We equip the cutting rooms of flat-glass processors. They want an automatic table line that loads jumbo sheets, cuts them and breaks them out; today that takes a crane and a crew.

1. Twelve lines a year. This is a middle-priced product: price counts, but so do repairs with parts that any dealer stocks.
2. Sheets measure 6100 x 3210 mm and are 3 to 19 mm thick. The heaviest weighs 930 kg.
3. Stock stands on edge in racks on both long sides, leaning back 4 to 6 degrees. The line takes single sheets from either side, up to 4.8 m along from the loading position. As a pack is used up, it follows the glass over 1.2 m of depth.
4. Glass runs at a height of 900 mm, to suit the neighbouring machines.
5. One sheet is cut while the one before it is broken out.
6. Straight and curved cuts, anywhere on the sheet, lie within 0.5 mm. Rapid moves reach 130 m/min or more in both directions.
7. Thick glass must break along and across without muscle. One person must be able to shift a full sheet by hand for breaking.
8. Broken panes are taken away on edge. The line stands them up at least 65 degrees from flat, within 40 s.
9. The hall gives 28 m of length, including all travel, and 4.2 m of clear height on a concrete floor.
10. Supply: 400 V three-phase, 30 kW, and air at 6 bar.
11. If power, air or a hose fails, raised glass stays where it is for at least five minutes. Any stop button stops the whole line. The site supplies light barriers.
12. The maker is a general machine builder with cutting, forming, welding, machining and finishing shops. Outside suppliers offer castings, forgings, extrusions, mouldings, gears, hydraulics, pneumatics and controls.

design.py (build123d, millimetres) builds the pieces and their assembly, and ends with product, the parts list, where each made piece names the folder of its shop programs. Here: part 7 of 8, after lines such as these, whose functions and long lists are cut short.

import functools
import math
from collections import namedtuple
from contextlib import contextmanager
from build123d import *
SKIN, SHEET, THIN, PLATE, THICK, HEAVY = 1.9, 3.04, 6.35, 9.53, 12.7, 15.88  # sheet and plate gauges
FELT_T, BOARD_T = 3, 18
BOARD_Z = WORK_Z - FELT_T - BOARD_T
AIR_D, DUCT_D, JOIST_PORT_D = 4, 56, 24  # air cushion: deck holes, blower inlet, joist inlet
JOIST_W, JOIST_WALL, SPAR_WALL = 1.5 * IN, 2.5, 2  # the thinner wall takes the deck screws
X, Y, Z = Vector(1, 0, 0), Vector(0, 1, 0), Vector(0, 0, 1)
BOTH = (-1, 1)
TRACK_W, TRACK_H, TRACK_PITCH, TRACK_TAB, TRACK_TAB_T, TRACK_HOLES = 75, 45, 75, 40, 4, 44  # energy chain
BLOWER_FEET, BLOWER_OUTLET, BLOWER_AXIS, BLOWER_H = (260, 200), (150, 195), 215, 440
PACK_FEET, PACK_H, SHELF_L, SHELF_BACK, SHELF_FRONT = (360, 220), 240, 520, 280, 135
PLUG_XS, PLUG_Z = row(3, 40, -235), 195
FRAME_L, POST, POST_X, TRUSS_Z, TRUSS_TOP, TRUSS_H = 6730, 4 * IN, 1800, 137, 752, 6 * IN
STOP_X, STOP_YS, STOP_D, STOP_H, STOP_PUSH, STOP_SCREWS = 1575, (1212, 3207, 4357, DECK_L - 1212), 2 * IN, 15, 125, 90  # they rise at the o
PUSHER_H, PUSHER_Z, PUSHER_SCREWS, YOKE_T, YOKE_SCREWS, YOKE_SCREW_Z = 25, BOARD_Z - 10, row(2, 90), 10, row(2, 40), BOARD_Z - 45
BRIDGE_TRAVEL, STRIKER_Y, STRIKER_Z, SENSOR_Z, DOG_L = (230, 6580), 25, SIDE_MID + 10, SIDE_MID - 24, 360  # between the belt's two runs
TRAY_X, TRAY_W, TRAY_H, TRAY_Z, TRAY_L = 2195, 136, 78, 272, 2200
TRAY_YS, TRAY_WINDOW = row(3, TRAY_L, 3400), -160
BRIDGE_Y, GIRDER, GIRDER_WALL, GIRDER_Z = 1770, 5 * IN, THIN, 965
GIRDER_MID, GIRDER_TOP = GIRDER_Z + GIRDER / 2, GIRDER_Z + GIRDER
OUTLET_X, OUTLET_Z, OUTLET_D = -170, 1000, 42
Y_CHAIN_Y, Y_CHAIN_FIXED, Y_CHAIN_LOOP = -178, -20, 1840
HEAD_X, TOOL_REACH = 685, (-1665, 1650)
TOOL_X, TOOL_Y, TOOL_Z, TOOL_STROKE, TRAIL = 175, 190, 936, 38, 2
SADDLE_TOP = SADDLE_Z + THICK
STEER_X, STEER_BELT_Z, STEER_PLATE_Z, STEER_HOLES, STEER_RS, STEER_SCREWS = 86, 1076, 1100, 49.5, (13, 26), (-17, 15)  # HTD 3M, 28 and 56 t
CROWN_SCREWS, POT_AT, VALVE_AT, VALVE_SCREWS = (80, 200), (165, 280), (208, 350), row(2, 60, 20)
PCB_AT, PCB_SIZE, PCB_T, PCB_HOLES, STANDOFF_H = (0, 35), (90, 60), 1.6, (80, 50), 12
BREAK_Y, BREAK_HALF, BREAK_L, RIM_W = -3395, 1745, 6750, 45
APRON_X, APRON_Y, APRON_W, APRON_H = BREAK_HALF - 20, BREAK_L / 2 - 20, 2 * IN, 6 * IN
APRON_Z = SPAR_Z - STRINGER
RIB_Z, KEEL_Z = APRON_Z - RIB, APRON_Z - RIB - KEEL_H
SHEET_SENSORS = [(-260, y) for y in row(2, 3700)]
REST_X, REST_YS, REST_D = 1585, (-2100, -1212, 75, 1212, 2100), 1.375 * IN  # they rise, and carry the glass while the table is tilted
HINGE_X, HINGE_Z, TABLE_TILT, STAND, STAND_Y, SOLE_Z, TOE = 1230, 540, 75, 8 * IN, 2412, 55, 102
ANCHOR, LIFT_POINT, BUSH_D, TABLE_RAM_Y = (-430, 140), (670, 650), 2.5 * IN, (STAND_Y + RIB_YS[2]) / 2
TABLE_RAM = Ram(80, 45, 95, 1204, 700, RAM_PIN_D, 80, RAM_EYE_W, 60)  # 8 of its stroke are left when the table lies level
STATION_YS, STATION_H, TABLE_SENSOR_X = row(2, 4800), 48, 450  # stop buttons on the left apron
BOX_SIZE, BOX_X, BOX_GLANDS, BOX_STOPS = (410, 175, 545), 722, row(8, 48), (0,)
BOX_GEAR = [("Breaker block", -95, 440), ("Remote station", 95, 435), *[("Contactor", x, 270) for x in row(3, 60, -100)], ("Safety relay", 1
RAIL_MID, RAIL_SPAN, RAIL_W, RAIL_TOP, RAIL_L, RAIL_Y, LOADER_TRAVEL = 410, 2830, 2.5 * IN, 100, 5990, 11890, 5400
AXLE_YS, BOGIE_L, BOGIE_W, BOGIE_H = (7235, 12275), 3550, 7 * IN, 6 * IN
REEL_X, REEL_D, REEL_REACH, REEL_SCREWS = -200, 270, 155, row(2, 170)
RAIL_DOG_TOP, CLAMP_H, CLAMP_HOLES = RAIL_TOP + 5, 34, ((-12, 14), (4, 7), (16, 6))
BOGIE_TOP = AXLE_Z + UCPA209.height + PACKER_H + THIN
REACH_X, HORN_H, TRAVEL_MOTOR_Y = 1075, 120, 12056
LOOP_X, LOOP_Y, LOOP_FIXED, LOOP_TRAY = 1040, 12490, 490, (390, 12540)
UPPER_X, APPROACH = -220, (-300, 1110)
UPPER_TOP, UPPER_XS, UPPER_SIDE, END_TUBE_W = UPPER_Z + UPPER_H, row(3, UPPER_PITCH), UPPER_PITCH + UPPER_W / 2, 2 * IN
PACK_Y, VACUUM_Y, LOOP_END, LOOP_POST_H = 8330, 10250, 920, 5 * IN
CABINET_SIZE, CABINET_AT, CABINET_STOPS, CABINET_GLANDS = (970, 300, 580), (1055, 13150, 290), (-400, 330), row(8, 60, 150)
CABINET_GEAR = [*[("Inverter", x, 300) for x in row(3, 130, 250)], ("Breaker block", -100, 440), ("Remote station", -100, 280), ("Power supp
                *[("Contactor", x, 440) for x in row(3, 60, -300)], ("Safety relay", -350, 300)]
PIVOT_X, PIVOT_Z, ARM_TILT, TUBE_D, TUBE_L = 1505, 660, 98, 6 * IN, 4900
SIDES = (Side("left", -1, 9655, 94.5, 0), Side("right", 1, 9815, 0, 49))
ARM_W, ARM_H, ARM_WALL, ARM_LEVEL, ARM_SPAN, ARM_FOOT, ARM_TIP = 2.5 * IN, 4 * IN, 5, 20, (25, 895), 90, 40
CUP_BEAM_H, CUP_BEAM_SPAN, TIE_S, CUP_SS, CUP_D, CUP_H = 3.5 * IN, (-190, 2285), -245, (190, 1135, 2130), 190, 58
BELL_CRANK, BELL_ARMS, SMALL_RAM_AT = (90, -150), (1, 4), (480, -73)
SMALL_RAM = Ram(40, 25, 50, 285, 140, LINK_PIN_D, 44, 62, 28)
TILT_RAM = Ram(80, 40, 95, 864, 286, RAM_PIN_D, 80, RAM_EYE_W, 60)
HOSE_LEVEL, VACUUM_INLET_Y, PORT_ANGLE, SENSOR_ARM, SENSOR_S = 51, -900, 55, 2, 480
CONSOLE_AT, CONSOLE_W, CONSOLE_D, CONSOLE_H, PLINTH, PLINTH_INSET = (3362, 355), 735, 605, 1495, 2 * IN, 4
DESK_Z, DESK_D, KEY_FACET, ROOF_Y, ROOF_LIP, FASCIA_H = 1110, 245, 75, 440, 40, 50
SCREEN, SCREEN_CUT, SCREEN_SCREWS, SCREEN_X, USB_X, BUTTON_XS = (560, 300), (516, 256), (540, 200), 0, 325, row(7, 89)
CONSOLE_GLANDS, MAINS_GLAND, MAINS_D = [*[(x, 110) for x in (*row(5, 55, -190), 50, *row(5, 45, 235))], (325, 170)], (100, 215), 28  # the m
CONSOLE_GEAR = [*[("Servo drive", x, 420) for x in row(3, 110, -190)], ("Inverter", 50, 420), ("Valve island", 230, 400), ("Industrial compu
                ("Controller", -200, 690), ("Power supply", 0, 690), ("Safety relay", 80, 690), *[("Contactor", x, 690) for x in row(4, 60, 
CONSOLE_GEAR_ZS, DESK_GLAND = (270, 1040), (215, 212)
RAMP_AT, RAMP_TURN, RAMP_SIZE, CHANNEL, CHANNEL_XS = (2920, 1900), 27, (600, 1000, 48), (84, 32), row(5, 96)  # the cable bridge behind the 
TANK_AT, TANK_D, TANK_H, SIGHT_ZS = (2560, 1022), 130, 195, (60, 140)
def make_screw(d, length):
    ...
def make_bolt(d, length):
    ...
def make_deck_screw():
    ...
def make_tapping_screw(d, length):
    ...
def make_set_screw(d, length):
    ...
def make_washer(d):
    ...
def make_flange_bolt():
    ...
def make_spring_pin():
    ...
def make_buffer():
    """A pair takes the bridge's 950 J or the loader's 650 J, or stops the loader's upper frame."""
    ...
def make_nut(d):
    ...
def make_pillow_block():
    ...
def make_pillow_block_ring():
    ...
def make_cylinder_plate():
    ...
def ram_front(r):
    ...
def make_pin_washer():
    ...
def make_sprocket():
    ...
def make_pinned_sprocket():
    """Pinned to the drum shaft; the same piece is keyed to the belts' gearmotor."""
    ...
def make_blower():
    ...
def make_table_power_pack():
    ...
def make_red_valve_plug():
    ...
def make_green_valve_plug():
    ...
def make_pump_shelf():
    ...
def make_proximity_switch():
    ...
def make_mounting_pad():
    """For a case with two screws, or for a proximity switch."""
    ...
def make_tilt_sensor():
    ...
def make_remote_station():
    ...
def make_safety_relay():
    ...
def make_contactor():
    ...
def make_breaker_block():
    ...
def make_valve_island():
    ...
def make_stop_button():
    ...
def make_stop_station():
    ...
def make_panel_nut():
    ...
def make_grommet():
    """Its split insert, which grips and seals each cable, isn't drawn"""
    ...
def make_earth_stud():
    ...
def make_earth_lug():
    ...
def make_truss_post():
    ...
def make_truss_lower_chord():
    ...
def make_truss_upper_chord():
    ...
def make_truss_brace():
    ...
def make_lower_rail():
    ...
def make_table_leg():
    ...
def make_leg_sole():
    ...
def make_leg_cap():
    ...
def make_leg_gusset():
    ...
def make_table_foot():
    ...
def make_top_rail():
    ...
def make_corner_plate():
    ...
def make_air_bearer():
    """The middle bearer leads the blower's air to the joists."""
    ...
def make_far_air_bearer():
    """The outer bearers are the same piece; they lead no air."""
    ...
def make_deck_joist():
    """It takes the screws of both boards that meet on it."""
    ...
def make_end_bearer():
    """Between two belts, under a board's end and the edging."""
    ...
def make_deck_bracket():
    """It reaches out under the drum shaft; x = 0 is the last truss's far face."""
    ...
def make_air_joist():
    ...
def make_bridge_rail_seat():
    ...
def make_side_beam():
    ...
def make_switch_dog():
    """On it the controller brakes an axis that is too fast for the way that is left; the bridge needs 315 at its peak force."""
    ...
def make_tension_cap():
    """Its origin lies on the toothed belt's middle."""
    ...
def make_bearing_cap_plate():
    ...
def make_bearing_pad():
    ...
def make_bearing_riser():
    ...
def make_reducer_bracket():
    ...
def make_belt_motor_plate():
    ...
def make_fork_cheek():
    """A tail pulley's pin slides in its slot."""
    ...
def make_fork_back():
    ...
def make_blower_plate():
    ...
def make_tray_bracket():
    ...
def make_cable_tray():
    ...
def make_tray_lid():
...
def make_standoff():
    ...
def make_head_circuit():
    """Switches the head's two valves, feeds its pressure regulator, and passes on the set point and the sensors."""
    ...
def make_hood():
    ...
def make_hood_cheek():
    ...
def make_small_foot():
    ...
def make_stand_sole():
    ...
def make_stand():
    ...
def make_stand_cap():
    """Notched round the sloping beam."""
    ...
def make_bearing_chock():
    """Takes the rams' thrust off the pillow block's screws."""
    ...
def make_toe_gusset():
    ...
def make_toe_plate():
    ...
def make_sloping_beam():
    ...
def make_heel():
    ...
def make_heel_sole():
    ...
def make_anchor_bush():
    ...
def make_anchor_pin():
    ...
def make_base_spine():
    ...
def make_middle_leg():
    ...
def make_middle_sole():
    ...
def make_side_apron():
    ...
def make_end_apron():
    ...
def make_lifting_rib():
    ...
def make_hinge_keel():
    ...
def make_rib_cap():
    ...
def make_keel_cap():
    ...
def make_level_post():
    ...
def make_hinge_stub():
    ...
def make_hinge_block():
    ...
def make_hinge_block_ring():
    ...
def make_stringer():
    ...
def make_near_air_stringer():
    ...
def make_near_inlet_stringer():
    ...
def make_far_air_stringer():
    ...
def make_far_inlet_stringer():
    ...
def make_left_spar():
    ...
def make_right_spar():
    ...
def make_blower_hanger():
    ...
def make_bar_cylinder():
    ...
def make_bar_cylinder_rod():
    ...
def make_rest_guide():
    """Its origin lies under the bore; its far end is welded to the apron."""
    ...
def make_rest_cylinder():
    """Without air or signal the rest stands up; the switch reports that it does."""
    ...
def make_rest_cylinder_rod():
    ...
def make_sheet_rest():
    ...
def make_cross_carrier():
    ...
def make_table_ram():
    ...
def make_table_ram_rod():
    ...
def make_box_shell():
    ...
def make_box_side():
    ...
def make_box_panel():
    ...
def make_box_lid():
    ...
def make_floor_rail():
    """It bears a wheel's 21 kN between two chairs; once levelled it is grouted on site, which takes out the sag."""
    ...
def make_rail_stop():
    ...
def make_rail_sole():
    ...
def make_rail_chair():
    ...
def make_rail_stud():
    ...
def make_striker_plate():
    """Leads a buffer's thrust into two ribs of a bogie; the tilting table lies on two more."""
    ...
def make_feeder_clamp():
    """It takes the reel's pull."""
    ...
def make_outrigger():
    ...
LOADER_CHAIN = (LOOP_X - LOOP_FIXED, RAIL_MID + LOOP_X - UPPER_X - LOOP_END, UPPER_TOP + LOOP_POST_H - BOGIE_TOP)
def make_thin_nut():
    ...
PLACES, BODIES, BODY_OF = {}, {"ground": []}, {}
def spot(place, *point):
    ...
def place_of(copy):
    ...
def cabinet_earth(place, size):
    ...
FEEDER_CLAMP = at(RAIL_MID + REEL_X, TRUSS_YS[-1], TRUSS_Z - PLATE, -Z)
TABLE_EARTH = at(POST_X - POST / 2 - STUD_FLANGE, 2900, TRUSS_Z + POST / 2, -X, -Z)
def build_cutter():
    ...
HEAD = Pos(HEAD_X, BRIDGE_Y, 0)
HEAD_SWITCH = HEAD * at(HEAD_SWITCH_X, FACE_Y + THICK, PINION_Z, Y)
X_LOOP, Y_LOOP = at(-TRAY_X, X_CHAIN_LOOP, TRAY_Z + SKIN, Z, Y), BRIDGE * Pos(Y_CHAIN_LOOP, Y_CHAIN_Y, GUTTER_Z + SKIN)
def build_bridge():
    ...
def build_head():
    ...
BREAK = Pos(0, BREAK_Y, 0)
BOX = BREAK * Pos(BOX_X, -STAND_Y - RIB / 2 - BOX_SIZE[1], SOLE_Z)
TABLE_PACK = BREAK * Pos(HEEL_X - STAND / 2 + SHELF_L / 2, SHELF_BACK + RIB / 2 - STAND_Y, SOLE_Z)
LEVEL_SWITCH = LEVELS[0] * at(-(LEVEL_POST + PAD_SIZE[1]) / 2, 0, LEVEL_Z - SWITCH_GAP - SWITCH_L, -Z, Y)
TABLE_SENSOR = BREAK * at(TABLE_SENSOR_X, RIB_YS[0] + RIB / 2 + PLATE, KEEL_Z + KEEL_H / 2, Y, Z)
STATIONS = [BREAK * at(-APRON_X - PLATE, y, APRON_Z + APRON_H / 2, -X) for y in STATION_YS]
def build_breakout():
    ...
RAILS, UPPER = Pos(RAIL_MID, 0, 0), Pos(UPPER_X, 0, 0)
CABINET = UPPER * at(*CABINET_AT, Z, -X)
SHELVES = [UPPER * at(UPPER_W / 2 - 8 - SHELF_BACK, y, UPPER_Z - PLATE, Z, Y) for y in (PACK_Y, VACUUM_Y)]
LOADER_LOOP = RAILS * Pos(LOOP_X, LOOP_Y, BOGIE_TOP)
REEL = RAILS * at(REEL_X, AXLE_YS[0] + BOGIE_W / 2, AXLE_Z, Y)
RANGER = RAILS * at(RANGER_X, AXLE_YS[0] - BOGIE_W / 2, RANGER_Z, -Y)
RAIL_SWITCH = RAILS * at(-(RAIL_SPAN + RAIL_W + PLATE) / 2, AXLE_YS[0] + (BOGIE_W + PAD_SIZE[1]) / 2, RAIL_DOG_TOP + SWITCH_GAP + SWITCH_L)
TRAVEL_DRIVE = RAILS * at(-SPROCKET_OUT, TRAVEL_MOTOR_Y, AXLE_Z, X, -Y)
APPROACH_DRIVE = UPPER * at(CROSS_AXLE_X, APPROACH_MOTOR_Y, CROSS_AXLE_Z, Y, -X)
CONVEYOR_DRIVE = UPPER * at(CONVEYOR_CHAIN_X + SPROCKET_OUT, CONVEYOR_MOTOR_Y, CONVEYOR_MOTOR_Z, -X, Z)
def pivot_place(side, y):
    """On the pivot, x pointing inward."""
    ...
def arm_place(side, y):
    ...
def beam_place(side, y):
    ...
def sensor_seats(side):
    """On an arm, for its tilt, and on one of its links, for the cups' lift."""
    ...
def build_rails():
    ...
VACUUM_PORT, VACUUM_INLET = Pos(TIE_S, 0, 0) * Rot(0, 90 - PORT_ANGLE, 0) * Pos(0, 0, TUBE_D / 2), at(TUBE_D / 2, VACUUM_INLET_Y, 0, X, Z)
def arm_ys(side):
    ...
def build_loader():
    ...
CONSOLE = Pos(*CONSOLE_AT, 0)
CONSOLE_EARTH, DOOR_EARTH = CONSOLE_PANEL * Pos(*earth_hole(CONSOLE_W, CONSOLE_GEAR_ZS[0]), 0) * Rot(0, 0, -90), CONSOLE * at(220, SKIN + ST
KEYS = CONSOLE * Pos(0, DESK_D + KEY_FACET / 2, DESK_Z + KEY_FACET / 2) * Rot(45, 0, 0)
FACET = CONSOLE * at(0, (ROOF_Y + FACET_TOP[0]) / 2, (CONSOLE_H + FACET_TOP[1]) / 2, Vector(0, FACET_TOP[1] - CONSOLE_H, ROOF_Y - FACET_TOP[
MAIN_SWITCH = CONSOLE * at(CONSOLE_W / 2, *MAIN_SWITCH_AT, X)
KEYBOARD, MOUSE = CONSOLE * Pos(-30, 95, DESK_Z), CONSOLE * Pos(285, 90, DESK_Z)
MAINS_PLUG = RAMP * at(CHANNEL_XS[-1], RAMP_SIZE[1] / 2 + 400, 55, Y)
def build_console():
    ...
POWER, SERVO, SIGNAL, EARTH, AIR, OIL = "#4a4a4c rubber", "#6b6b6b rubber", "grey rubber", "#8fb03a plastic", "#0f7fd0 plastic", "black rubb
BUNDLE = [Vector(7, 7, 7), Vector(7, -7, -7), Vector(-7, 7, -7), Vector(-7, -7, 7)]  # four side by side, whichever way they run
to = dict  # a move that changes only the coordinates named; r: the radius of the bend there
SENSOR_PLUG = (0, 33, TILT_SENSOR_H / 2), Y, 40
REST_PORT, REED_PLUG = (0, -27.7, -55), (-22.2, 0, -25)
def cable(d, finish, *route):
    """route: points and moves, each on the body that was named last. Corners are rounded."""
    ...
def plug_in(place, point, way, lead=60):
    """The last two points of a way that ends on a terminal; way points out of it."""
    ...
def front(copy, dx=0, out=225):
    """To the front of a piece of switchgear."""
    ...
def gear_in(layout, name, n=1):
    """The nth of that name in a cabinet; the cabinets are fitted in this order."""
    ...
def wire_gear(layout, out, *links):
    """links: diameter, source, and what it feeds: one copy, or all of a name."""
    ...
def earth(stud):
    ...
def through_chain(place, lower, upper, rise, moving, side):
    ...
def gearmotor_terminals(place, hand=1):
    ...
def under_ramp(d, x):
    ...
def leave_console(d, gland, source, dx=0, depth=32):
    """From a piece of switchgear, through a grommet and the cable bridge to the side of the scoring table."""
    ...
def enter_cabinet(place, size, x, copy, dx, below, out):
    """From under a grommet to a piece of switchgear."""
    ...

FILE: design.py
def wire_console():
    gear = functools.partial(gear_in, CONSOLE_GEAR)
    (x, z), switch = MAINS_GLAND, plug_in(MAIN_SWITCH, (0, 0, -70), -Z, 110)
    cable(MAINS_D, POWER, *plug_in(MAINS_PLUG, (0, 0, 0), -Z, 100)[::-1], *under_ramp(MAINS_D, CHANNEL_XS[-1])[::-1], spot(CONSOLE, x, CONSOLE_D + 130, z), to(y=640), to(x=switch[0].X, z=switch[0].Z), *switch)
    cable(24, POWER, *plug_in(MAIN_SWITCH, (-18, 0, -50), -X, 110)[::-1], *front(gear("Breaker block"), -70, 180))  # 4 x 16 mm2
    cable(5, EARTH, *front(gear("Breaker block"), 70, 300)[::-1], to(z=225), *earth(CONSOLE_EARTH))
    cable(5, EARTH, *front(gear("Breaker block"), 60, 320)[::-1], spot(CONSOLE, 345, 60, 800), "console door", spot(CONSOLE, 320, 30, 700), *earth(DOOR_EARTH))
    stud = earth(TABLE_EARTH)
    cable(5, EARTH, *leave_console(5, 6, ["Breaker block"], 8, 260), to(x=stud[0].X), to(y=stud[0].Y), *stud)
    blower, servos, belts, breakout = (gear("Contactor", n + 1) for n in range(4))
    wire_gear(CONSOLE_GEAR, 225, (8, gear("Breaker block"), blower, servos, belts, "Power supply"), (14, gear("Breaker block"), breakout), (8, servos, "Servo drive"), (8, belts, "Inverter"),
              (5, gear("Power supply"), "Controller", "Industrial computer", "Safety relay"), (4, gear("Safety relay"), "Contactor", "Servo drive", "Inverter", "Valve island", "Controller"),
              (5, gear("Controller"), "Servo drive", "Inverter", "Valve island", "Industrial computer", blower))
    for k, x in enumerate(BUTTON_XS):
        cable(4, SIGNAL, *plug_in(KEYS, (x, 0, -45), -Z, 30)[::-1], *(front(gear("Controller"), x / 3, 240) if k % 6 else front(gear("Safety relay"), k - 3, 240)))
    computer = lambda dx: front(gear("Industrial computer"), dx, 150)
    cable(7, SIGNAL, *plug_in(FACET, (-150, 0, -45), -Z)[::-1], *computer(-60))
    cable(5, SIGNAL, *plug_in(FACET, (0, 0, -45), -Z)[::-1], *front(gear("Power supply"), 25, 170))
    cable(4, SIGNAL, *plug_in(FACET, (USB_X, 30, -45), -Z)[::-1], *computer(30))
    for place, edge, dx in ((KEYBOARD, (200, 67.5, 5), -2), (MOUSE, (0, 56, 5), 2)):
        cable(3, POWER, *plug_in(place, edge, Y, 20)[::-1], spot(CONSOLE, DESK_GLAND[0] + dx, DESK_GLAND[1], DESK_Z + 20), to(z=DESK_Z - 60), *computer(75 + 6 * dx))
    cable(6, AIR, *leave_console(6, 8, ["Valve island"], 9)[:-3], to(y=1200), to(x=2600), to(z=TANK_H + 35), *plug_in(Pos(*TANK_AT, 0), (0, 9, TANK_H + 35), Y))
    cable(10, AIR, *leave_console(10, 9, ["Valve island"], 6)[:-3], *under_ramp(10, CHANNEL_XS[-1] - 28))  # from the works' air main


def way_to_bridge(off):
    rise = [to(x=off.X - TRAY_X), to(y=TRAY_YS[1] + TRAY_WINDOW + off.Y), to(z=TRAY_Z + SKIN + TRACK_H / 2)]
    return [*rise, *through_chain(X_LOOP, *X_CHAIN, "bridge", -2 * off.X - off.Y), to(y=BRIDGE_Y + off.Y - 10)]


def way_to_head(off):
    girder = [to(z=GIRDER_MID + off.Z, y=BRIDGE_Y + off.Y), to(x=OUTLET_X - 370), to(x=OUTLET_X + off.X, z=OUTLET_Z + off.Z), to(y=BRIDGE_Y + Y_CHAIN_Y + 2 * off.X + off.Y)]
    return [*way_to_bridge(off), *girder, *through_chain(Y_LOOP, *Y_CHAIN, "head", 2 * off.X + off.Y)]


def way_along_tray(k):
    """Up into the right tray, along it, out through its last window, and over the lower rail down to the floor."""
    window = TRAY_YS[2] + TRAY_WINDOW
    out = [to(y=window - 50), to(y=window + 60, z=TRAY_Z - 20), to(y=window + 160 + 20 * k), to(x=POST_X - 200), to(z=7)]
    return [to(x=TRAY_X + 20 * k), to(y=TRAY_YS[1] + TRAY_WINDOW - 30), to(z=TRAY_Z + SKIN + 8), *out]


def wire_cutter():
    head, over = lambda *point: spot(HEAD, *point), SADDLE_TOP + 165
    terminals = plug_in("Bridge servo-1", (289, 0, -153), -Z)
    cable(14, SERVO, *leave_console(14, 0, ["Servo drive", 1], depth=70), *way_along_tray(1), to(x=terminals[0].X), to(y=terminals[0].Y), *terminals)
    for copy, xs, z in (("Bridge servo-1", (289, 342), -153), ("Head servo-1", (190, 243), -130)):  # the encoders' leads
        cable(6, SIGNAL, BODY_OF[copy], *plug_in(copy, (xs[0] + 9, 0, z), -Z, 25)[::-1], *plug_in(copy, (xs[1], 0, z), -Z, 25))
    terminals = gearmotor_terminals("Belt gearmotor-1", -1)
    cable(12, POWER, *leave_console(12, 5, ["Inverter"]), *way_along_tray(0), to(x=terminals[0].X), to(y=terminals[0].Y), *terminals)
    terminals = plug_in("Blower-1", (45, 0, BLOWER_AXIS + 112), X, 350)
    cable(10, POWER, *leave_console(10, 6, ["Contactor"], -3), to(x=terminals[0].X), to(y=terminals[0].Y), *terminals)
    cable(12, SERVO, *leave_console(12, 2, ["Servo drive", 2]), *way_to_head(BUNDLE[0]), head(-70, -157, over - 20), head(-70, 0, over - 20), head(-70, 340, over - 20), *plug_in("Head servo-1", (190, 0, -130), -Z, 94))
    cable(10, SERVO, *leave_console(10, 4, ["Servo drive", 3]), *way_to_head(BUNDLE[1]), head(-20, -171, over - 20), head(-20, 0, over - 20), head(20, 290, 1205), head(STEER_X, 290, 1205), head(STEER_X, TOOL_Y + 42, 1205))
    socket = lambda x, y: plug_in("Head circuit-1", (x, y, PCB_T), Z, 60)
    cable(8, SIGNAL, *leave_console(8, 1, ["Controller"], -5), *way_to_head(BUNDLE[2]), head(-35, -185, over - 25), head(-35, 0, over - 25), *socket(-24, -21))
    valve = lambda y: plug_in("Pressure valve-1", (-27, y, -40), -X, 45)
    cable(8, AIR, *leave_console(8, 7, ["Valve island"], -5), *way_to_head(BUNDLE[3]), head(-50, -199, over - 30), head(-50, 0, over - 30), head(0, 330, 1220), valve(-20)[1])
    cable(4, SIGNAL, "head", *socket(-14, 18)[::-1], head(-14, 360, 1220), valve(10)[1])
    cable(4, SIGNAL, "head", *socket(5, 18)[::-1], head(5, 110, 1250), head(40, POT_AT[1], 1320), head(POT_AT[0] - 20, POT_AT[1], 1320))
    cable(4, SIGNAL, "head", *socket(26, 18)[::-1], *plug_in("Edge finder-1", (0, 42, 9), Y, 160))
    cable(4, SIGNAL, "head", *socket(18, -5)[::-1], head(-45, 70, 1200), head(-45, 175, 1200), *plug_in(HEAD_SWITCH, (0, 0, 30), Z, 35))
    for z in (-9, -70):
        port = plug_in("Tool cylinder-1", (0, -27.8, z), -Y, 30)
        cable(4, AIR, "head", valve(z / 4 - 70)[1], to(x=HEAD_X + 90), to(z=port[0].Z), *port)
    cable(4, OIL, "head", *plug_in("Oil pot-1", (0, 0, -18), -Z, 70)[::-1], "tool", *plug_in("Oil swivel-1", (0, 0, 22), Z, 45))
    tank = plug_in(Pos(*TANK_AT, 0), (-64, 0, TANK_H + 60), Vector(-0.8, 0, 0.6), 25)
    cable(4, OIL, *tank[::-1], to(y=TANK_AT[1] + 100), to(y=TANK_AT[1] + 250, z=2), to(x=2400, y=2480), *way_to_head(Vector()),
          head(-5, Y_CHAIN_Y, over - 10), head(-5, 100, over - 10), head(30, POT_AT[1] - 40, 1335), *plug_in("Oil pot-1", (0, -20, 62), -Y, 20))
    left, right = (plug_in(f"Proximity switch-{k}", (0, 0, 30), Z, 40) for k in (1, 2))
    cable(5, SIGNAL, *leave_console(5, 1, ["Controller"], 5), *way_to_bridge(Vector(-17, 20, 0))[:-1], to(y=BRIDGE_Y), to(z=SENSOR_Z), left[1])
    cable(5, SIGNAL, "bridge", *right[::-1], to(z=GIRDER_MID + 20), to(x=left[0].X), *left)
    ports = [plug_in(f"Belt cylinder-{k}", (0, -55.7, -55), -Y, 50) for k in (6, 4, 2, 1, 3, 5, 7, 9, 11, 12, 10, 8)]
    cable(8, AIR, *leave_console(8, 7, ["Valve island"], 5), to(x=ports[0][0].X), to(y=ports[0][0].Y), *ports[0])
    for a, b in zip(ports, ports[1:]):
        aside = Vector(0, 0, -70) if abs(a[0].X - b[0].X) > 1 else Vector(math.copysign(80, -a[0].X), 0, 10)
        cable(8, AIR, *a[::-1], a[0] + aside, b[0] + aside, *b)
    hoses = [(6, AIR, (8, ["Valve island"], dx), *end) for dx, *end in
             ((-9, "Rest cylinder", REST_PORT, -Y, Vector(-50, 0, 20)), *[(3 * s, "Stop pusher", (20 * s, 0, -PUSHER_H), -Z, Y * 60) for s in BOTH])]
    for d, finish, source, name, port, way, aside in [*hoses, (5, SIGNAL, (4, ["Controller"], -9, 190), "Rest cylinder", REED_PLUG, -X, Vector(-25, 0, -10))]:
        ends = [[BODY_OF[f"{name}-{k + 1}"], *plug_in(f"{name}-{k + 1}", port, way, 40)] for k in range(len(STOP_YS))]
        cable(d, finish, *leave_console(d, *source), to(x=ends[1][1].X), to(y=ends[1][1].Y), *ends[1])
        for (near, *a), (far, *b) in zip(ends, ends[1:]):
            cable(d, finish, near, *a[::-1], a[0] + aside, far, b[0] + aside - Y * 2 * aside.Y, *b)


def ram_ports(copy, r, lead):
    return [[BODY_OF[copy], *plug_in(copy, (x, 0, r.tube / 2 + 10), Z, lead)] for x in (r.neck + r.bore / 2, ram_front(r) - r.bore / 2)]


def wire_pack(shelf, valves, power, signal):
    """valves: where the signal is plugged in; power and signal: the ways that lead to a power pack."""
    pack = shelf * Pos(0, 0, PLATE)
    plugs = [plug_in(pack, point, Z, 35) for point in valves]
    cable(12, POWER, *power, *plug_in(pack, (130, 0, PACK_H), Z))
    cable(6, SIGNAL, *signal, *plugs[-1])
    for a, b in zip(plugs, plugs[1:]):
        cable(5, SIGNAL, power[0], *a[::-1], *b)

def wire_breakout():
    t, lane_y, duct_z = "table tilt", BREAK_Y - 1900, APRON_Z + 35

    def box(d, gland, dx, *name):
        return enter_cabinet(BOX, BOX_SIZE, BOX_GLANDS[gland], gear_in(BOX_GEAR, *name), dx, SOLE_Z - d / 2, 135)

    def to_frame(d, k, *source):
        """Over the floor to the hinge, up in a slack bight, and into the gap between ribs and spars."""
        return [*box(d, *source)[::-1], to(y=lane_y + 16 * k), to(x=985), to(z=230), t, to(x=720, z=440), to(x=940, z=620), to(x=620 + 14 * k, z=duct_z)]

    for k, (d, finish, start, end) in enumerate([(14, POWER, (11, ["Contactor", 4]), (0, 0, "Breaker block")), (7, SIGNAL, (3, ["Controller"], -5), (1, -6, "Remote station")),
                                                 (10, AIR, (9, ["Valve island"], -6), (1, 5, "Valve island")), (6, SIGNAL, (5, ["Safety relay"], -9.5, 190), (6, -5, "Safety relay"))]):
        inside = box(d, *end)
        cable(d, finish, *leave_console(d, *start), to(x=100 + 20 * k), to(y=lane_y + 300 + 20 * k), to(x=inside[0].X), *inside)
    wire_pack(TABLE_PACK, [(x, -65, PLUG_Z + 14) for x in PLUG_XS],
              *[["ground", *box(d, 2, dx, *name)[::-1], to(y=y), to(x=200), to(z=350)] for d, dx, name, y in ((12, 5, ["Contactor", 1], lane_y - 180), (6, -6, ["Remote station"], lane_y - 280))])
    for k, copy in enumerate(("Blower-2", "Blower-3")):
        terminals = plug_in(copy, (0, 35, BLOWER_AXIS + 130), Z, 70)
        cable(10, POWER, *to_frame(10, k, 3, 11 * k - 5.5, "Contactor", k + 2), to(y=terminals[0].Y), to(z=terminals[0].Z), *terminals)
    for k, top in enumerate((TRUSS_TOP, APRON_Z, APRON_Z), 1):
        cable(DUCT_D - 2, OIL, BODY_OF[f"Blower-{k}"], spot(place_of(f"Blower-{k}"), *BLOWER_OUTLET, BLOWER_H), to(z=top + JOIST_WALL))
    tails = [plug_in(BREAK, (x, y, BOARD_Z + BOARD_T - 45), -Z, 110) for x, y in SHEET_SENSORS]
    cable(5, SIGNAL, *to_frame(5, 3, 4, 4, "Remote station")[:-1], to(z=APRON_Z - 12), to(x=tails[0][0].X), *tails[0])
    cable(5, SIGNAL, t, *tails[0][::-1], *tails[1])
    rests = [copy for copy in BODIES[t] if copy.startswith("Rest cylinder-")]
    ports = [plug_in(copy, REST_PORT, -Y, 30) for copy in rests]
    cable(6, AIR, *to_frame(6, 2, 4, -4, "Valve island")[:-1], to(z=APRON_Z - 12), to(x=REST_X - 90), to(z=ports[1][0].Z), to(y=ports[1][0].Y), *ports[1])
    for a, b in zip(ports, ports[1:]):
        cable(6, AIR, t, *a[::-1], *[p[0] - X * 55 for p in (a, b)], *b)
    reeds = [plug_in(copy, REED_PLUG, -X, 100) for copy in rests]
    cable(5, SIGNAL, *to_frame(5, 8, 7, -7, "Remote station")[:-1], to(z=APRON_Z - 12), to(x=reeds[1][0].X - 40), to(y=reeds[1][0].Y), *reeds[1])
    for a, b in zip(reeds, reeds[1:]):
        cable(4, SIGNAL, t, *a[::-1], *[p[0] - Z * 40 for p in (a, b)], *b)
    near, far = (plug_in(place, (0, 34, STATION_H / 2), Y, 55) for place in STATIONS)
    cable(5, SIGNAL, *to_frame(5, 9, 6, 5, "Safety relay")[:-1], to(z=near[0].Z), to(x=200 - APRON_X), to(x=120 - APRON_X, z=duct_z), to(y=near[0].Y), to(z=near[0].Z), *near)
    cable(5, SIGNAL, t, *near[::-1], to(x=90 - APRON_X), to(z=duct_z), to(y=far[0].Y), to(z=far[0].Z), *far)
    tilt, level = plug_in(TABLE_SENSOR, *SENSOR_PLUG), plug_in(LEVEL_SWITCH, (0, 0, 30), Z, 22)
    cable(5, SIGNAL, *to_frame(5, 10, 7, 0, "Remote station")[:-2], to(z=tilt[0].Z), to(y=tilt[0].Y), *tilt)
    cable(5, SIGNAL, *box(5, 7, 7, "Remote station")[::-1], to(y=level[0].Y + 62), to(x=level[0].X + 100), to(z=level[0].Z), to(x=level[0].X), *level)
    ports = [plug_in(f"Bar cylinder-{k + 1}", (0, -64.7, -78), -Y, 35) for k in range(10)]
    for k, first in enumerate((1, 3, 5, 7)):
        cable(6, AIR, *to_frame(6, 4 + k, 5, 6 * k - 9, "Valve island"), to(y=ports[first][0].Y), to(z=APRON_Z - 50), to(x=ports[first][0].X), *ports[first])
    for k in (0, 2, 4, 6, 7, 8):
        aside = Vector(0, 0, -50) if k < 6 else Vector(80, 0, 20)
        cable(6, AIR, t, *ports[k][::-1], ports[k][0] + aside, ports[k + 1][0] + aside, *ports[k + 1])
    for k, (body, *port) in enumerate(ram_ports("Table ram-1", TABLE_RAM, 55) + ram_ports("Table ram-2", TABLE_RAM, 55)):
        floor = [to(y=lane_y + 40), to(z=6), to(y=BREAK_Y + TABLE_RAM_Y - 230)] * (k > 1)
        way = [*floor, to(z=port[0].Z if k % 2 == 0 else KEEL_Z - 60)] if floor else []
        along = [to(y=port[0].Y), body, spot(place_of(f"Table ram-{k // 2 + 1}"), 520, 0, TABLE_RAM.tube / 2 + 12)] if k % 2 else [body]
        cable(12, OIL, *plug_in(TABLE_PACK, (20 * k - 30, 30, PLATE + 190), Z, 130)[::-1], *way, *along, *port)


def wire_loader():
    u, lane_z, upper = "approach", UPPER_TOP + 9, lambda *point: spot(UPPER, *point)
    gear = functools.partial(gear_in, CABINET_GEAR)

    def cabinet(gland, dx, *name):
        return enter_cabinet(CABINET, CABINET_SIZE, CABINET_GLANDS[gland], gear(*name), dx, 70, 215)

    def to_frame(k, *source):
        return [u, *cabinet(*source)[::-1], to(y=12680), to(x=UPPER_X + 350 + 14 * k), to(z=lane_z), to(y=12550), to(x=UPPER_X + 150 + 14 * k, y=12350)]

    def through_loop(side, *source):
        return [to(y=LOOP_Y + side), to(x=RAIL_MID + 200), to(x=RAIL_MID + 300, z=BOGIE_TOP + TRACK_H / 2), *through_chain(LOADER_LOOP, *LOADER_CHAIN, u, side),
                to(x=UPPER_X + 800 + side), to(y=12720), to(z=220), *cabinet(*source)]

    pack, vacuum, ahead = (gear("Contactor", n + 1) for n in range(3))  # the pack's motor runs through two contactors in series
    wire_gear(CABINET_GEAR, 200, (8, gear("Breaker block"), "Inverter", vacuum, ahead, "Power supply"), (8, ahead, pack), (5, gear("Power supply"), "Remote station", "Safety relay"),
              (5, gear("Remote station"), "Inverter", pack, vacuum), (4, gear("Safety relay"), "Inverter", pack, ahead, "Remote station"))
    in_box = functools.partial(gear_in, BOX_GEAR)
    wire_gear(BOX_GEAR, 135, (8, in_box("Breaker block"), "Contactor"), (5, in_box("Remote station"), "Contactor", "Valve island", "Safety relay"),
              (4, in_box("Safety relay"), "Contactor", "Valve island", "Remote station"))
    for place, size, layout, stops, out in ((BOX, BOX_SIZE, BOX_GEAR, BOX_STOPS, 140), (CABINET, CABINET_SIZE, CABINET_GEAR, CABINET_STOPS, 230)):
        terminals = gear_in(layout, "Breaker block")
        cable(5, EARTH, BODY_OF[terminals], *front(terminals, -70, out)[::-1], to(z=place.position.Z + 150), *earth(cabinet_earth(place, size)))
        for x in stops:
            relay = front(gear_in(layout, "Safety relay"), x / 80, out)
            cable(4, SIGNAL, BODY_OF[terminals], *plug_in(place, (x, 2 * size[1] / 3, size[2] - 45), -Z, 25)[::-1], to(y=relay[0].Y), *relay)
    feeders = [(POWER, (10, ["Breaker block"], 0, 130), 0, (3, 0, "Breaker block")), (SIGNAL, (3, ["Controller"], 5), -19, (4, 0, "Remote station")),
               (SIGNAL, (5, ["Safety relay"], 9.5, 190), -11, (4, -8, "Safety relay"))]
    for (x, d), (finish, start, side, end) in zip(CLAMP_HOLES, feeders):
        grip, wound = spot(FEEDER_CLAMP, x, 0, CLAMP_H / 2), spot(REEL, x, REEL_D / 2 - 35 + d / 2, REEL_REACH)
        cable(d, finish, *leave_console(d, *start), to(x=grip.X), to(y=grip.Y - 500), grip - Y * 150, grip + Y * 80, to(y=AXLE_YS[0] - 250, z=d / 2), "travel", wound)
        cable(d, finish, "travel", *plug_in(REEL, (-130, 2 * x, REEL_REACH), -X, 650)[::-1], to(y=AXLE_YS[1] - 300), to(y=AXLE_YS[1] - 150, z=95), *through_loop(side, *end))
    cable(14, SERVO, "travel", *gearmotor_terminals(TRAVEL_DRIVE, -1)[::-1], to(z=95), *through_loop(15, 2, 0, "Inverter", 1))
    ranger, ends, beam_x = plug_in(RANGER, (43, 0, 17), X), plug_in(RAIL_SWITCH, (0, 0, 30), Z, 30), RAIL_MID - REACH_X + BOGIE_H / 2
    cable(5, SIGNAL, "travel", *ranger[::-1], to(z=RAIL_TOP + 5), to(y=AXLE_YS[0] + 200), to(x=beam_x), *through_loop(-26, 4, 8, "Remote station"))
    cable(5, SIGNAL, "travel", *ends[::-1], to(y=AXLE_YS[0] + 200), to(z=RAIL_TOP + 5), to(x=beam_x + 8), *through_loop(26, 2, 10, "Remote station"))
    terminals = gearmotor_terminals(CONVEYOR_DRIVE)
    cable(10, POWER, *to_frame(0, 7, 0, "Inverter", 3)[:-2], *terminals)
    terminals = gearmotor_terminals(APPROACH_DRIVE)
    cable(12, SERVO, *to_frame(6, 6, 0, "Inverter", 2), to(y=terminals[0].Y), to(z=terminals[0].Z), *terminals)
    wire_pack(SHELVES[0], [(PLUG_XS[2], 0, 215)], [*to_frame(1, 1, 6, "Contactor", 1), to(y=PACK_Y + 130), to(z=705)],
              [*to_frame(2, 0, 7, "Remote station"), to(y=PACK_Y - 110), to(z=690), to(x=UPPER_X - 60)])
    pump = SHELVES[1] * Pos(0, 0, PLATE)
    cable(10, POWER, *to_frame(3, 1, -6, "Contactor", 2), to(y=VACUUM_Y + 100), to(z=690), *plug_in(pump, (100, 0, 190), Z, 85))
    cable(6, SIGNAL, *to_frame(4, 0, -7, "Remote station"), to(y=VACUUM_Y - 40), to(z=690), *plug_in(pump, (-40, 0, 220), Z, 55))
    for n, side in enumerate(SIDES):
        def manifold(k, y):
            return [u, *plug_in(SHELVES[0], (35 - 10 * k, -30 * side.sign, PLATE + 190), Z, 90)[::-1], to(x=UPPER_X + side.sign * (378 - 9 * k)), to(z=lane_z + 16), *[to(y=y)] * (abs(y - PACK_Y) > 100)]

        for k, (body, *port) in enumerate(p for m in (1, 2) for p in ram_ports(f"Tilt ram-{2 * n + m}", TILT_RAM, 45)):
            cable(10, OIL, *manifold(k, port[0].Y + math.copysign(90, PACK_Y - port[0].Y)), to(x=port[0].X, z=port[0].Z), body, *port)
        for k, (body, *port) in enumerate(p for m in (1, 2) for p in ram_ports(f"Small ram-{2 * n + m}", SMALL_RAM, 35)):
            y, aside, s = arm_ys(side)[BELL_ARMS[k // 2]], 64 + 10 * (k % 2), SMALL_RAM_AT[0] + 40 + 170 * (k % 2)
            bight, arm = spot(pivot_place(side, y), 280, aside, lane_z + 16 - PIVOT_Z), arm_place(side, y)
            cable(8, OIL, *manifold(4 + k, bight.Y), bight, side.name + " tilt", *[spot(arm, x, aside, h) for x, h in ((95, -80), (115, 45), (s, 45), (s, -150 - 30 * (k % 2)))], body, *port)
        arm, tie = arm_place(side, side.y), beam_place(side, side.y) * Pos(TIE_S, 0, 0)
        bight = spot(pivot_place(side, side.y), 290, VACUUM_INLET_Y, -30)
        for d, finish, x, dy, end in ((16, AIR, 30 * n - 130, 0, ((0, 0, 70), Z, 10)), (5, SIGNAL, 15 * n - 75, -14, ((0, 50, 32), Y, 40))):
            over = bight + Y * dy * -side.sign
            cable(d, finish, u, *plug_in(pump, (x, 0, 220), Z, 65)[::-1], to(x=UPPER_X + (-390, 250)[n] - dy), to(z=over.Z, y=VACUUM_Y - 135 + 150 * side.sign), to(y=over.Y), over,
                  side.name + " tilt", *[spot(arm, 130, VACUUM_INLET_Y + dy, h) for h in (-90, 125)], side.name + " cups", *plug_in(tie * VACUUM_INLET, *end))
        for place in (beam_place(side, y) for y in arm_ys(side)):
            cable(8, AIR, side.name + " cups", *plug_in(place * VACUUM_PORT, (22, 0, 15), X, 18)[::-1], spot(place, CUP_SS[0] - 20, 0, HOSE_LEVEL))
            for start, end in zip(CUP_SS, CUP_SS[1:]):
                cable(8, AIR, side.name + " cups", *[spot(place, s, 0, HOSE_LEVEL) for s in (start + 20, end - 20)])
        y, (on_arm, on_link) = arm_ys(side)[SENSOR_ARM], (plug_in(seat, *SENSOR_PLUG) for seat in sensor_seats(side))
        bight, arm = spot(pivot_place(side, y), 280, 85, -30), arm_place(side, y)
        cable(5, SIGNAL, *to_frame(-1, 7, 9 * side.sign, "Remote station"), to(y=bight.Y + 150), to(y=bight.Y, z=bight.Z), bight,
              side.name + " tilt", *[spot(arm, x, 85, h) for x, h in ((95, -80), (115, 45), (300, 45))], *on_arm)
        cable(5, SIGNAL, side.name + " tilt", *on_arm[::-1], spot(arm, 330, 58, ARM_LEVEL), side.name + " lower links", *on_link)
        y, feeler = arm_ys(side)[::-side.sign][0], plug_in(f"Glass feeler-{n + 1}", (-40, 0, 30), -X)
        bight = spot(pivot_place(side, y), 150, -100 + 20 * side.sign, lane_z - PIVOT_Z)
        cable(5, SIGNAL, *to_frame(5, 5, 5 * side.sign, "Remote station"), to(y=bight.Y), bight, side.name + " tilt", spot(arm_place(side, y), 0, -82, 0), side.name + " cups", *feeler)
    probe = plug_in("Rack probe-1", (0, 21, 12), Y, 24)
    bight, arm = spot(pivot_place(SIDES[1], probe[0].Y), 150, 0, lane_z - PIVOT_Z), arm_place(SIDES[1], probe[0].Y)
    cable(5, SIGNAL, *to_frame(5, 5, 0, "Remote station"), to(y=bight.Y), bight, "right tilt", *[spot(arm, s, 0, -84) for s in (20, -50)], *probe)


def build_cables():
    wire_console()
    wire_cutter()
    wire_breakout()
    wire_loader()


if __name__ == "__main__":
    build_rails()
    build_cutter()
    build_bridge()
    build_head()
    build_breakout()
    build_loader()
    build_console()
    build_cables()
    assembly = Compound(children=[
        *[place * make_rail_sole() for place in PLACES["Rail sole"]],  # Rail sole
        *[place * make_rail_stud() for place in PLACES["Rail stud"]],  # Rail stud
        *[place * make_thin_nut() for place in PLACES["Thin nut"]],  # Thin nut
        *[place * make_rail_chair() for place in PLACES["Rail chair"]],  # Rail chair
        *[place * make_nut(16) for place in PLACES["Nut M16"]],  # Nut M16
        *[place * make_floor_rail() for place in PLACES["Floor rail"]],  # Floor rail
        *[place * make_rail_stop() for place in PLACES["Rail stop"]],  # Rail stop
        *[place * make_switch_dog() for place in PLACES["Switch dog"]],  # Switch dog
        *[place * make_buffer() for place in PLACES["Buffer"]],  # Buffer
        *[place * make_truss_lower_chord() for place in PLACES["Truss lower chord"]],  # Truss lower chord
        *[place * make_truss_post() for place in PLACES["Truss post"]],  # Truss post
        *[place * make_lower_rail() for place in PLACES["Lower rail"]],  # Lower rail
        *[place * make_blower_plate() for place in PLACES["Blower plate"]],  # Blower plate
        *[place * make_truss_brace() for place in PLACES["Truss brace"]],  # Truss brace
        *[place * make_truss_upper_chord() for place in PLACES["Truss upper chord"]],  # Truss upper chord
        *[place * make_table_leg() for place in PLACES["Table leg"]],  # Table leg
        *[place * make_leg_sole() for place in PLACES["Leg sole"]],  # Leg sole
        *[place * make_leg_cap() for place in PLACES["Leg cap"]],  # Leg cap
        *[place * make_leg_gusset() for place in PLACES["Leg gusset"]],  # Leg gusset
        *[place * make_side_beam() for place in PLACES["Side beam"]],  # Side beam
        *[place * make_bridge_rail_seat() for place in PLACES["Bridge rail seat"]],  # Bridge rail seat
        *[place * make_mounting_pad() for place in PLACES["Mounting pad"]],  # Mounting pad
        *[place * make_earth_stud() for place in PLACES["Earth stud"]],  # Earth stud
        *[place * make_tension_cap() for place in PLACES["Tension cap"]],  # Tension cap
        *[place * make_bearing_cap_plate() for place in PLACES["Bearing cap plate"]],  # Bearing cap plate
        *[place * make_bearing_pad() for place in PLACES["Bearing pad"]],  # Bearing pad
        *[place * make_reducer_bracket() for place in PLACES["Reducer bracket"]],  # Reducer bracket
        *[place * make_bearing_riser() for place in PLACES["Bearing riser"]],  # Bearing riser
        *[place * make_fork_cheek() for place in PLACES["Fork cheek"]],  # Fork cheek
        *[place * make_fork_back() for place in PLACES["Fork back"]],  # Fork back
        *[place * make_top_rail() for place in PLACES["Top rail"]],  # Top rail
        *[place * make_far_air_bearer() for place in PLACES["Far air bearer"]],  # Far air bearer
        *[place * make_air_bearer() for place in PLACES["Air bearer"]],  # Air bearer
        *[place * make_corner_plate() for place in PLACES["Corner plate"]],  # Corner plate
        *[place * make_middle_sole() for place in PLACES["Middle sole"]],  # Middle sole
        *[place * make_end_bearer() for place in PLACES["End bearer"]],  # End bearer
        *[place * make_deck_bracket() for place in PLACES["Deck bracket"]],  # Deck bracket
        *[place * make_deck_joist() for place in PLACES["Deck joist"]],  # Deck joist
        *[place * make_air_joist() for place in PLACES["Air joist"]],  # Air joist
        *[place * make_cylinder_plate() for place in PLACES["Cylinder plate"]],  # Cylinder plate
        *[place * make_belt_motor_plate() for place in PLACES["Belt motor plate"]],  # Belt motor plate
        *[place * make_tray_bracket() for place in PLACES["Tray bracket"]],  # Tray bracket
        *[place * make_cable_tray() for place in PLACES["Cable tray"]],  # Cable tray
        *[place * make_tray_lid() for place in PLACES["Tray lid"]],  # Tray lid
        *[place * make_table_foot() for place in PLACES["Table foot"]],  # Table foot
        *[place * make_earth_lug() for place in PLACES["Earth lug"]],  # Earth lug
        *[place * make_nut(6) for place in PLACES["Nut M6"]],  # Nut M6
        *[place * make_feeder_clamp() for place in PLACES["Feeder clamp"]],  # Feeder clamp
        *[place * make_screw(5, 20) for place in PLACES["Screw M5x20"]],  # Screw M5x20
        *[place * make_blower() for place in PLACES["Blower"]],  # Blower
        *[place * make_screw(8, 25) for place in PLACES["Screw M8x25"]],  # Screw M8x25
        *[place * make_cross_shaft() for place in PLACES["Cross shaft"]],  # Cross shaft
        *[place * make_bridge_servo() for place in PLACES["Bridge servo"]],  # Bridge servo
        *[place * make_bridge_servo_output() for place in PLACES["Bridge servo output"]],  # Bridge servo output
        *[place * make_pillow_block() for place in PLACES["Pillow block"]],  # Pillow block
        *[place * make_pillow_block_ring() for place in PLACES["Pillow block ring"]],  # Pillow block ring
        *[place * make_set_screw(6, 6) for place in PLACES["Set screw M6x6"]],  # Set screw M6x6
        *[place * make_bridge_pulley() for place in PLACES["Bridge pulley"]],  # Bridge pulley
        *[place * make_spring_pin() for place in PLACES["Spring pin"]],  # Spring pin
        *[place * make_flange_bolt() for place in PLACES["Flange bolt"]],  # Flange bolt
        *[place * make_idler_pin() for place in PLACES["Idler pin"]],  # Idler pin
        *[place * make_screw(10, 90) for place in PLACES["Screw M10x90"]],  # Screw M10x90
        *[place * make_bridge_idler() for place in PLACES["Bridge idler"]],  # Bridge idler
        *[place * make_bridge_idler_sleeve() for place in PLACES["Bridge idler sleeve"]],  # Bridge idler sleeve
        *[place * make_bridge_belt() for place in PLACES["Bridge belt"]],  # Bridge belt
        *[place * make_belt_cylinder() for place in PLACES["Belt cylinder"]],  # Belt cylinder
        *[place * make_belt_cylinder_rod() for place in PLACES["Belt cylinder rod"]],  # Belt cylinder rod
        *[place * make_screw(10, 30) for place in PLACES["Screw M10x30"]],  # Screw M10x30
        *[place * make_belt_gearmotor() for place in PLACES["Belt gearmotor"]],  # Belt gearmotor
        *[place * make_belt_gearmotor_shaft() for place in PLACES["Belt gearmotor shaft"]],  # Belt gearmotor shaft
        *[place * make_washer(8) for place in PLACES["Washer M8"]],  # Washer M8
        *[place * make_sprocket() for place in PLACES["Sprocket"]],  # Sprocket
        *[place * make_set_screw(8, 12) for place in PLACES["Set screw M8x12"]],  # Set screw M8x12
        *[place * make_drum_shaft() for place in PLACES["Drum shaft"]],  # Drum shaft
        *[place * make_belt_drum() for place in PLACES["Belt drum"]],  # Belt drum
        *[place * make_pinned_sprocket() for place in PLACES["Pinned sprocket"]],  # Pinned sprocket
        *[place * make_tail_pulley() for place in PLACES["Tail pulley"]],  # Tail pulley
        *[place * make_bolt(10, 180) for place in PLACES["Bolt M10x180"]],  # Bolt M10x180
        *[place * make_belt_chain() for place in PLACES["Belt chain"]],  # Belt chain
        *[place * make_lift_tube() for place in PLACES["Lift tube"]],  # Lift tube
        *[place * make_lift_spacer() for place in PLACES["Lift spacer"]],  # Lift spacer
        *[place * make_lift_rail() for place in PLACES["Lift rail"]],  # Lift rail
        *[place * make_screw(12, 20) for place in PLACES["Screw M12x20"]],  # Screw M12x20
        *[place * make_table_belt() for place in PLACES["Table belt"]],  # Table belt
        *[place * make_inner_board() for place in PLACES["Inner board"]],  # Inner board
        *[place * make_inner_end_board() for place in PLACES["Inner end board"]],  # Inner end board
        *[place * make_near_outer_board() for place in PLACES["Near outer board"]],  # Near outer board
        *[place * make_first_stop_board() for place in PLACES["First stop board"]],  # First stop board
        *[place * make_outer_board() for place in PLACES["Outer board"]],  # Outer board
        *[place * make_second_stop_board() for place in PLACES["Second stop board"]],  # Second stop board
        *[place * make_third_stop_board() for place in PLACES["Third stop board"]],  # Third stop board
        *[place * make_deck_screw() for place in PLACES["Deck screw"]],  # Deck screw
        *[place * make_inner_felt() for place in PLACES["Inner felt"]],  # Inner felt
        *[place * make_middle_felt() for place in PLACES["Middle felt"]],  # Middle felt
        *[place * make_middle_end_felt() for place in PLACES["Middle end felt"]],  # Middle end felt
        *[place * make_inner_end_felt() for place in PLACES["Inner end felt"]],  # Inner end felt
        *[place * make_near_outer_felt() for place in PLACES["Near outer felt"]],  # Near outer felt
        *[place * make_first_stop_felt() for place in PLACES["First stop felt"]],  # First stop felt
        *[place * make_outer_felt() for place in PLACES["Outer felt"]],  # Outer felt
        *[place * make_second_stop_felt() for place in PLACES["Second stop felt"]],  # Second stop felt
        *[place * make_third_stop_felt() for place in PLACES["Third stop felt"]],  # Third stop felt
        *[place * make_belt_keeper() for place in PLACES["Belt keeper"]],  # Belt keeper
        *[place * make_side_edging() for place in PLACES["Side edging"]],  # Side edging
        *[place * make_end_edging() for place in PLACES["End edging"]],  # End edging
        *[place * make_stop_pusher() for place in PLACES["Stop pusher"]],  # Stop pusher
        *[place * make_stop_pusher_yoke() for place in PLACES["Stop pusher yoke"]],  # Stop pusher yoke
        *[place * make_stop_guide() for place in PLACES["Stop guide"]],  # Stop guide
        *[place * make_tapping_screw(4.8, 50) for place in PLACES["Tapping screw 4.8x50"]],  # Tapping screw 4.8x50
        *[place * make_rest_cylinder() for place in PLACES["Rest cylinder"]],  # Rest cylinder
        *[place * make_rest_cylinder_rod() for place in PLACES["Rest cylinder rod"]],  # Rest cylinder rod
        *[place * make_stop_plate() for place in PLACES["Stop plate"]],  # Stop plate
        *[place * make_screw(5, 12) for place in PLACES["Screw M5x12"]],  # Screw M5x12
        *[place * make_sheet_stop() for place in PLACES["Sheet stop"]],  # Sheet stop
        *[place * make_bridge_rail() for place in PLACES["Bridge rail"]],  # Bridge rail
        *[place * make_bridge_runner() for place in PLACES["Bridge runner"]],  # Bridge runner
        *[place * make_screw(6, 20) for place in PLACES["Screw M6x20"]],  # Screw M6x20
        *[place * make_end_plate() for place in PLACES["End plate"]],  # End plate
        *[place * make_upper_belt_jaw() for place in PLACES["Upper belt jaw"]],  # Upper belt jaw
        *[place * make_bridge_striker() for place in PLACES["Bridge striker"]],  # Bridge striker
        *[place * make_chain_driver() for place in PLACES["Chain driver"]],  # Chain driver
        *[place * make_lower_belt_jaw() for place in PLACES["Lower belt jaw"]],  # Lower belt jaw
        *[place * make_jaw_spacer() for place in PLACES["Jaw spacer"]],  # Jaw spacer
        *[place * make_proximity_switch() for place in PLACES["Proximity switch"]],  # Proximity switch
        *[place * make_bridge_beam() for place in PLACES["Bridge beam"]],  # Bridge beam
        *[place * make_bridge_flange() for place in PLACES["Bridge flange"]],  # Bridge flange
        *[place * make_head_rail_seat() for place in PLACES["Head rail seat"]],  # Head rail seat
        *[place * make_head_stop() for place in PLACES["Head stop"]],  # Head stop
        *[place * make_bridge_shim() for place in PLACES["Bridge shim"]],  # Bridge shim
        *[place * make_inlet_grommet() for place in PLACES["Inlet grommet"]],  # Inlet grommet
        *[place * make_head_buffer() for place in PLACES["Head buffer"]],  # Head buffer
        *[place * make_head_rack() for place in PLACES["Head rack"]],  # Head rack
        *[place * make_chain_gutter() for place in PLACES["Chain gutter"]],  # Chain gutter
        *[place * make_outlet_grommet() for place in PLACES["Outlet grommet"]],  # Outlet grommet
        *[place * make_bridge_energy_chain() for place in PLACES["Bridge energy chain"]],  # Bridge energy chain
        *[place * make_screw(6, 12) for place in PLACES["Screw M6x12"]],  # Screw M6x12
        *[place * make_cover_front() for place in PLACES["Cover front"]],  # Cover front
        *[place * make_cover_back() for place in PLACES["Cover back"]],  # Cover back
        *[place * make_cover_face() for place in PLACES["Cover face"]],  # Cover face
        *[place * make_head_rail() for place in PLACES["Head rail"]],  # Head rail
        *[place * make_head_runner() for place in PLACES["Head runner"]],  # Head runner
        *[place * make_screw(4, 18) for place in PLACES["Screw M4x18"]],  # Screw M4x18
        *[place * make_face_plate() for place in PLACES["Face plate"]],  # Face plate
        *[place * make_head_servo() for place in PLACES["Head servo"]],  # Head servo
        *[place * make_head_servo_shaft() for place in PLACES["Head servo shaft"]],  # Head servo shaft
        *[place * make_head_pinion() for place in PLACES["Head pinion"]],  # Head pinion
        *[place * make_saddle_plate() for place in PLACES["Saddle plate"]],  # Saddle plate
        *[place * make_chain_holder() for place in PLACES["Chain holder"]],  # Chain holder
        *[place * make_screw(6, 25) for place in PLACES["Screw M6x25"]],  # Screw M6x25
        *[place * make_standoff() for place in PLACES["Standoff"]],  # Standoff
        *[place * make_head_circuit() for place in PLACES["Head circuit"]],  # Head circuit
        *[place * make_screw(4, 8) for place in PLACES["Screw M4x8"]],  # Screw M4x8
        *[place * make_edge_finder() for place in PLACES["Edge finder"]],  # Edge finder
        *[place * make_screw(4, 30) for place in PLACES["Screw M4x30"]],  # Screw M4x30
        *[place * make_tool_rail() for place in PLACES["Tool rail"]],  # Tool rail
        *[place * make_spindle_housing() for place in PLACES["Spindle housing"]],  # Spindle housing
        *[place * make_spindle_bearing() for place in PLACES["Spindle bearing"]],  # Spindle bearing
        *[place * make_spindle_bearing_ring() for place in PLACES["Spindle bearing ring"]],  # Spindle bearing ring
        *[place * make_bearing_spacer() for place in PLACES["Bearing spacer"]],  # Bearing spacer
        *[place * make_spindle_lid() for place in PLACES["Spindle lid"]],  # Spindle lid
        *[place * make_spindle() for place in PLACES["Spindle"]],  # Spindle
        *[place * make_wheel_holder() for place in PLACES["Wheel holder"]],  # Wheel holder
        *[place * make_scoring_wheel() for place in PLACES["Scoring wheel"]],  # Scoring wheel
        *[place * make_set_screw(4, 5) for place in PLACES["Set screw M4x5"]],  # Set screw M4x5
        *[place * make_steering_pulley() for place in PLACES["Steering pulley"]],  # Steering pulley

        *[place * make_oil_swivel() for place in PLACES["Oil swivel"]],  # Oil swivel
        *[place * make_tool_slide() for place in PLACES["Tool slide"]],  # Tool slide
        *[place * make_lifting_spring() for place in PLACES["Lifting spring"]],  # Lifting spring
        *[place * make_spring_post() for place in PLACES["Spring post"]],  # Spring post
        *[place * make_steering_plate() for place in PLACES["Steering plate"]],  # Steering plate
        *[place * make_steering_servo() for place in PLACES["Steering servo"]],  # Steering servo
        *[place * make_steering_servo_shaft() for place in PLACES["Steering servo shaft"]],  # Steering servo shaft
        *[place * make_steering_pinion() for place in PLACES["Steering pinion"]],  # Steering pinion
        *[place * make_steering_belt() for place in PLACES["Steering belt"]],  # Steering belt
        *[place * make_crown_plate() for place in PLACES["Crown plate"]],  # Crown plate
        *[place * make_tool_cylinder() for place in PLACES["Tool cylinder"]],  # Tool cylinder
        *[place * make_tool_cylinder_rod() for place in PLACES["Tool cylinder rod"]],  # Tool cylinder rod
        *[place * make_pressure_valve() for place in PLACES["Pressure valve"]],  # Pressure valve
        *[place * make_oil_pot() for place in PLACES["Oil pot"]],  # Oil pot
        *[place * make_head_energy_chain() for place in PLACES["Head energy chain"]],  # Head energy chain
        *[place * make_hood() for place in PLACES["Hood"]],  # Hood
        *[place * make_hood_cheek() for place in PLACES["Hood cheek"]],  # Hood cheek
        *[place * make_base_spine() for place in PLACES["Base spine"]],  # Base spine
        *[place * make_sloping_beam() for place in PLACES["Sloping beam"]],  # Sloping beam
        *[place * make_stand() for place in PLACES["Stand"]],  # Stand
        *[place * make_stand_sole() for place in PLACES["Stand sole"]],  # Stand sole
        *[place * make_stand_cap() for place in PLACES["Stand cap"]],  # Stand cap
        *[place * make_bearing_chock() for place in PLACES["Bearing chock"]],  # Bearing chock
        *[place * make_toe_gusset() for place in PLACES["Toe gusset"]],  # Toe gusset
        *[place * make_toe_plate() for place in PLACES["Toe plate"]],  # Toe plate
        *[place * make_heel() for place in PLACES["Heel"]],  # Heel
        *[place * make_heel_sole() for place in PLACES["Heel sole"]],  # Heel sole
        *[place * make_anchor_bush() for place in PLACES["Anchor bush"]],  # Anchor bush
        *[place * make_middle_leg() for place in PLACES["Middle leg"]],  # Middle leg
        *[place * make_level_post() for place in PLACES["Level post"]],  # Level post
        *[place * make_pump_shelf() for place in PLACES["Pump shelf"]],  # Pump shelf
        *[place * make_box_panel() for place in PLACES["Box panel"]],  # Box panel
        *[place * make_box_side() for place in PLACES["Box side"]],  # Box side
        *[place * make_box_shell() for place in PLACES["Box shell"]],  # Box shell
        *[place * make_small_foot() for place in PLACES["Small foot"]],  # Small foot
        *[place * make_table_power_pack() for place in PLACES["Table power pack"]],  # Table power pack
        *[place * make_red_valve_plug() for place in PLACES["Red valve plug"]],  # Red valve plug
        *[place * make_green_valve_plug() for place in PLACES["Green valve plug"]],  # Green valve plug
        *[place * make_stop_button() for place in PLACES["Stop button"]],  # Stop button
        *[place * make_panel_nut() for place in PLACES["Panel nut"]],  # Panel nut
        *[place * make_breaker_block() for place in PLACES["Breaker block"]],  # Breaker block
        *[place * make_remote_station() for place in PLACES["Remote station"]],  # Remote station
        *[place * make_contactor() for place in PLACES["Contactor"]],  # Contactor
        *[place * make_safety_relay() for place in PLACES["Safety relay"]],  # Safety relay
        *[place * make_valve_island() for place in PLACES["Valve island"]],  # Valve island
        *[place * make_grommet() for place in PLACES["Grommet"]],  # Grommet
        *[place * make_box_lid() for place in PLACES["Box lid"]],  # Box lid
        *[place * make_tapping_screw(4.2, 13) for place in PLACES["Tapping screw 4.2x13"]],  # Tapping screw 4.2x13
        *[place * make_bolt(20, 50) for place in PLACES["Bolt M20x50"]],  # Bolt M20x50
        *[place * make_nut(20) for place in PLACES["Nut M20"]],  # Nut M20
        *[place * make_table_ram() for place in PLACES["Table ram"]],  # Table ram
        *[place * make_table_ram_rod() for place in PLACES["Table ram rod"]],  # Table ram rod
        *[place * make_anchor_pin() for place in PLACES["Anchor pin"]],  # Anchor pin
        *[place * make_pin_washer() for place in PLACES["Pin washer"]],  # Pin washer
        *[place * make_end_apron() for place in PLACES["End apron"]],  # End apron
        *[place * make_side_apron() for place in PLACES["Side apron"]],  # Side apron
        *[place * make_lifting_rib() for place in PLACES["Lifting rib"]],  # Lifting rib
        *[place * make_hinge_keel() for place in PLACES["Hinge keel"]],  # Hinge keel
        *[place * make_rib_cap() for place in PLACES["Rib cap"]],  # Rib cap
        *[place * make_keel_cap() for place in PLACES["Keel cap"]],  # Keel cap
        *[place * make_hinge_stub() for place in PLACES["Hinge stub"]],  # Hinge stub
        *[place * make_stringer() for place in PLACES["Stringer"]],  # Stringer
        *[place * make_near_air_stringer() for place in PLACES["Near air stringer"]],  # Near air stringer
        *[place * make_far_inlet_stringer() for place in PLACES["Far inlet stringer"]],  # Far inlet stringer
        *[place * make_near_inlet_stringer() for place in PLACES["Near inlet stringer"]],  # Near inlet stringer
        *[place * make_far_air_stringer() for place in PLACES["Far air stringer"]],  # Far air stringer
        *[place * make_outrigger() for place in PLACES["Outrigger"]],  # Outrigger
        *[place * make_striker_plate() for place in PLACES["Striker plate"]],  # Striker plate
        *[place * make_left_spar() for place in PLACES["Left spar"]],  # Left spar
        *[place * make_right_spar() for place in PLACES["Right spar"]],  # Right spar
        *[place * make_rest_guide() for place in PLACES["Rest guide"]],  # Rest guide
        *[place * make_blower_hanger() for place in PLACES["Blower hanger"]],  # Blower hanger
        *[place * make_hinge_block() for place in PLACES["Hinge block"]],  # Hinge block
        *[place * make_hinge_block_ring() for place in PLACES["Hinge block ring"]],  # Hinge block ring
        *[place * make_tilt_sensor() for place in PLACES["Tilt sensor"]],  # Tilt sensor
        *[place * make_stop_station() for place in PLACES["Stop station"]],  # Stop station
        *[place * make_sheet_rest() for place in PLACES["Sheet rest"]],  # Sheet rest
        *[place * make_bar_cylinder() for place in PLACES["Bar cylinder"]],  # Bar cylinder
        *[place * make_bar_cylinder_rod() for place in PLACES["Bar cylinder rod"]],  # Bar cylinder rod
        *[place * make_cross_carrier() for place in PLACES["Cross carrier"]],  # Cross carrier
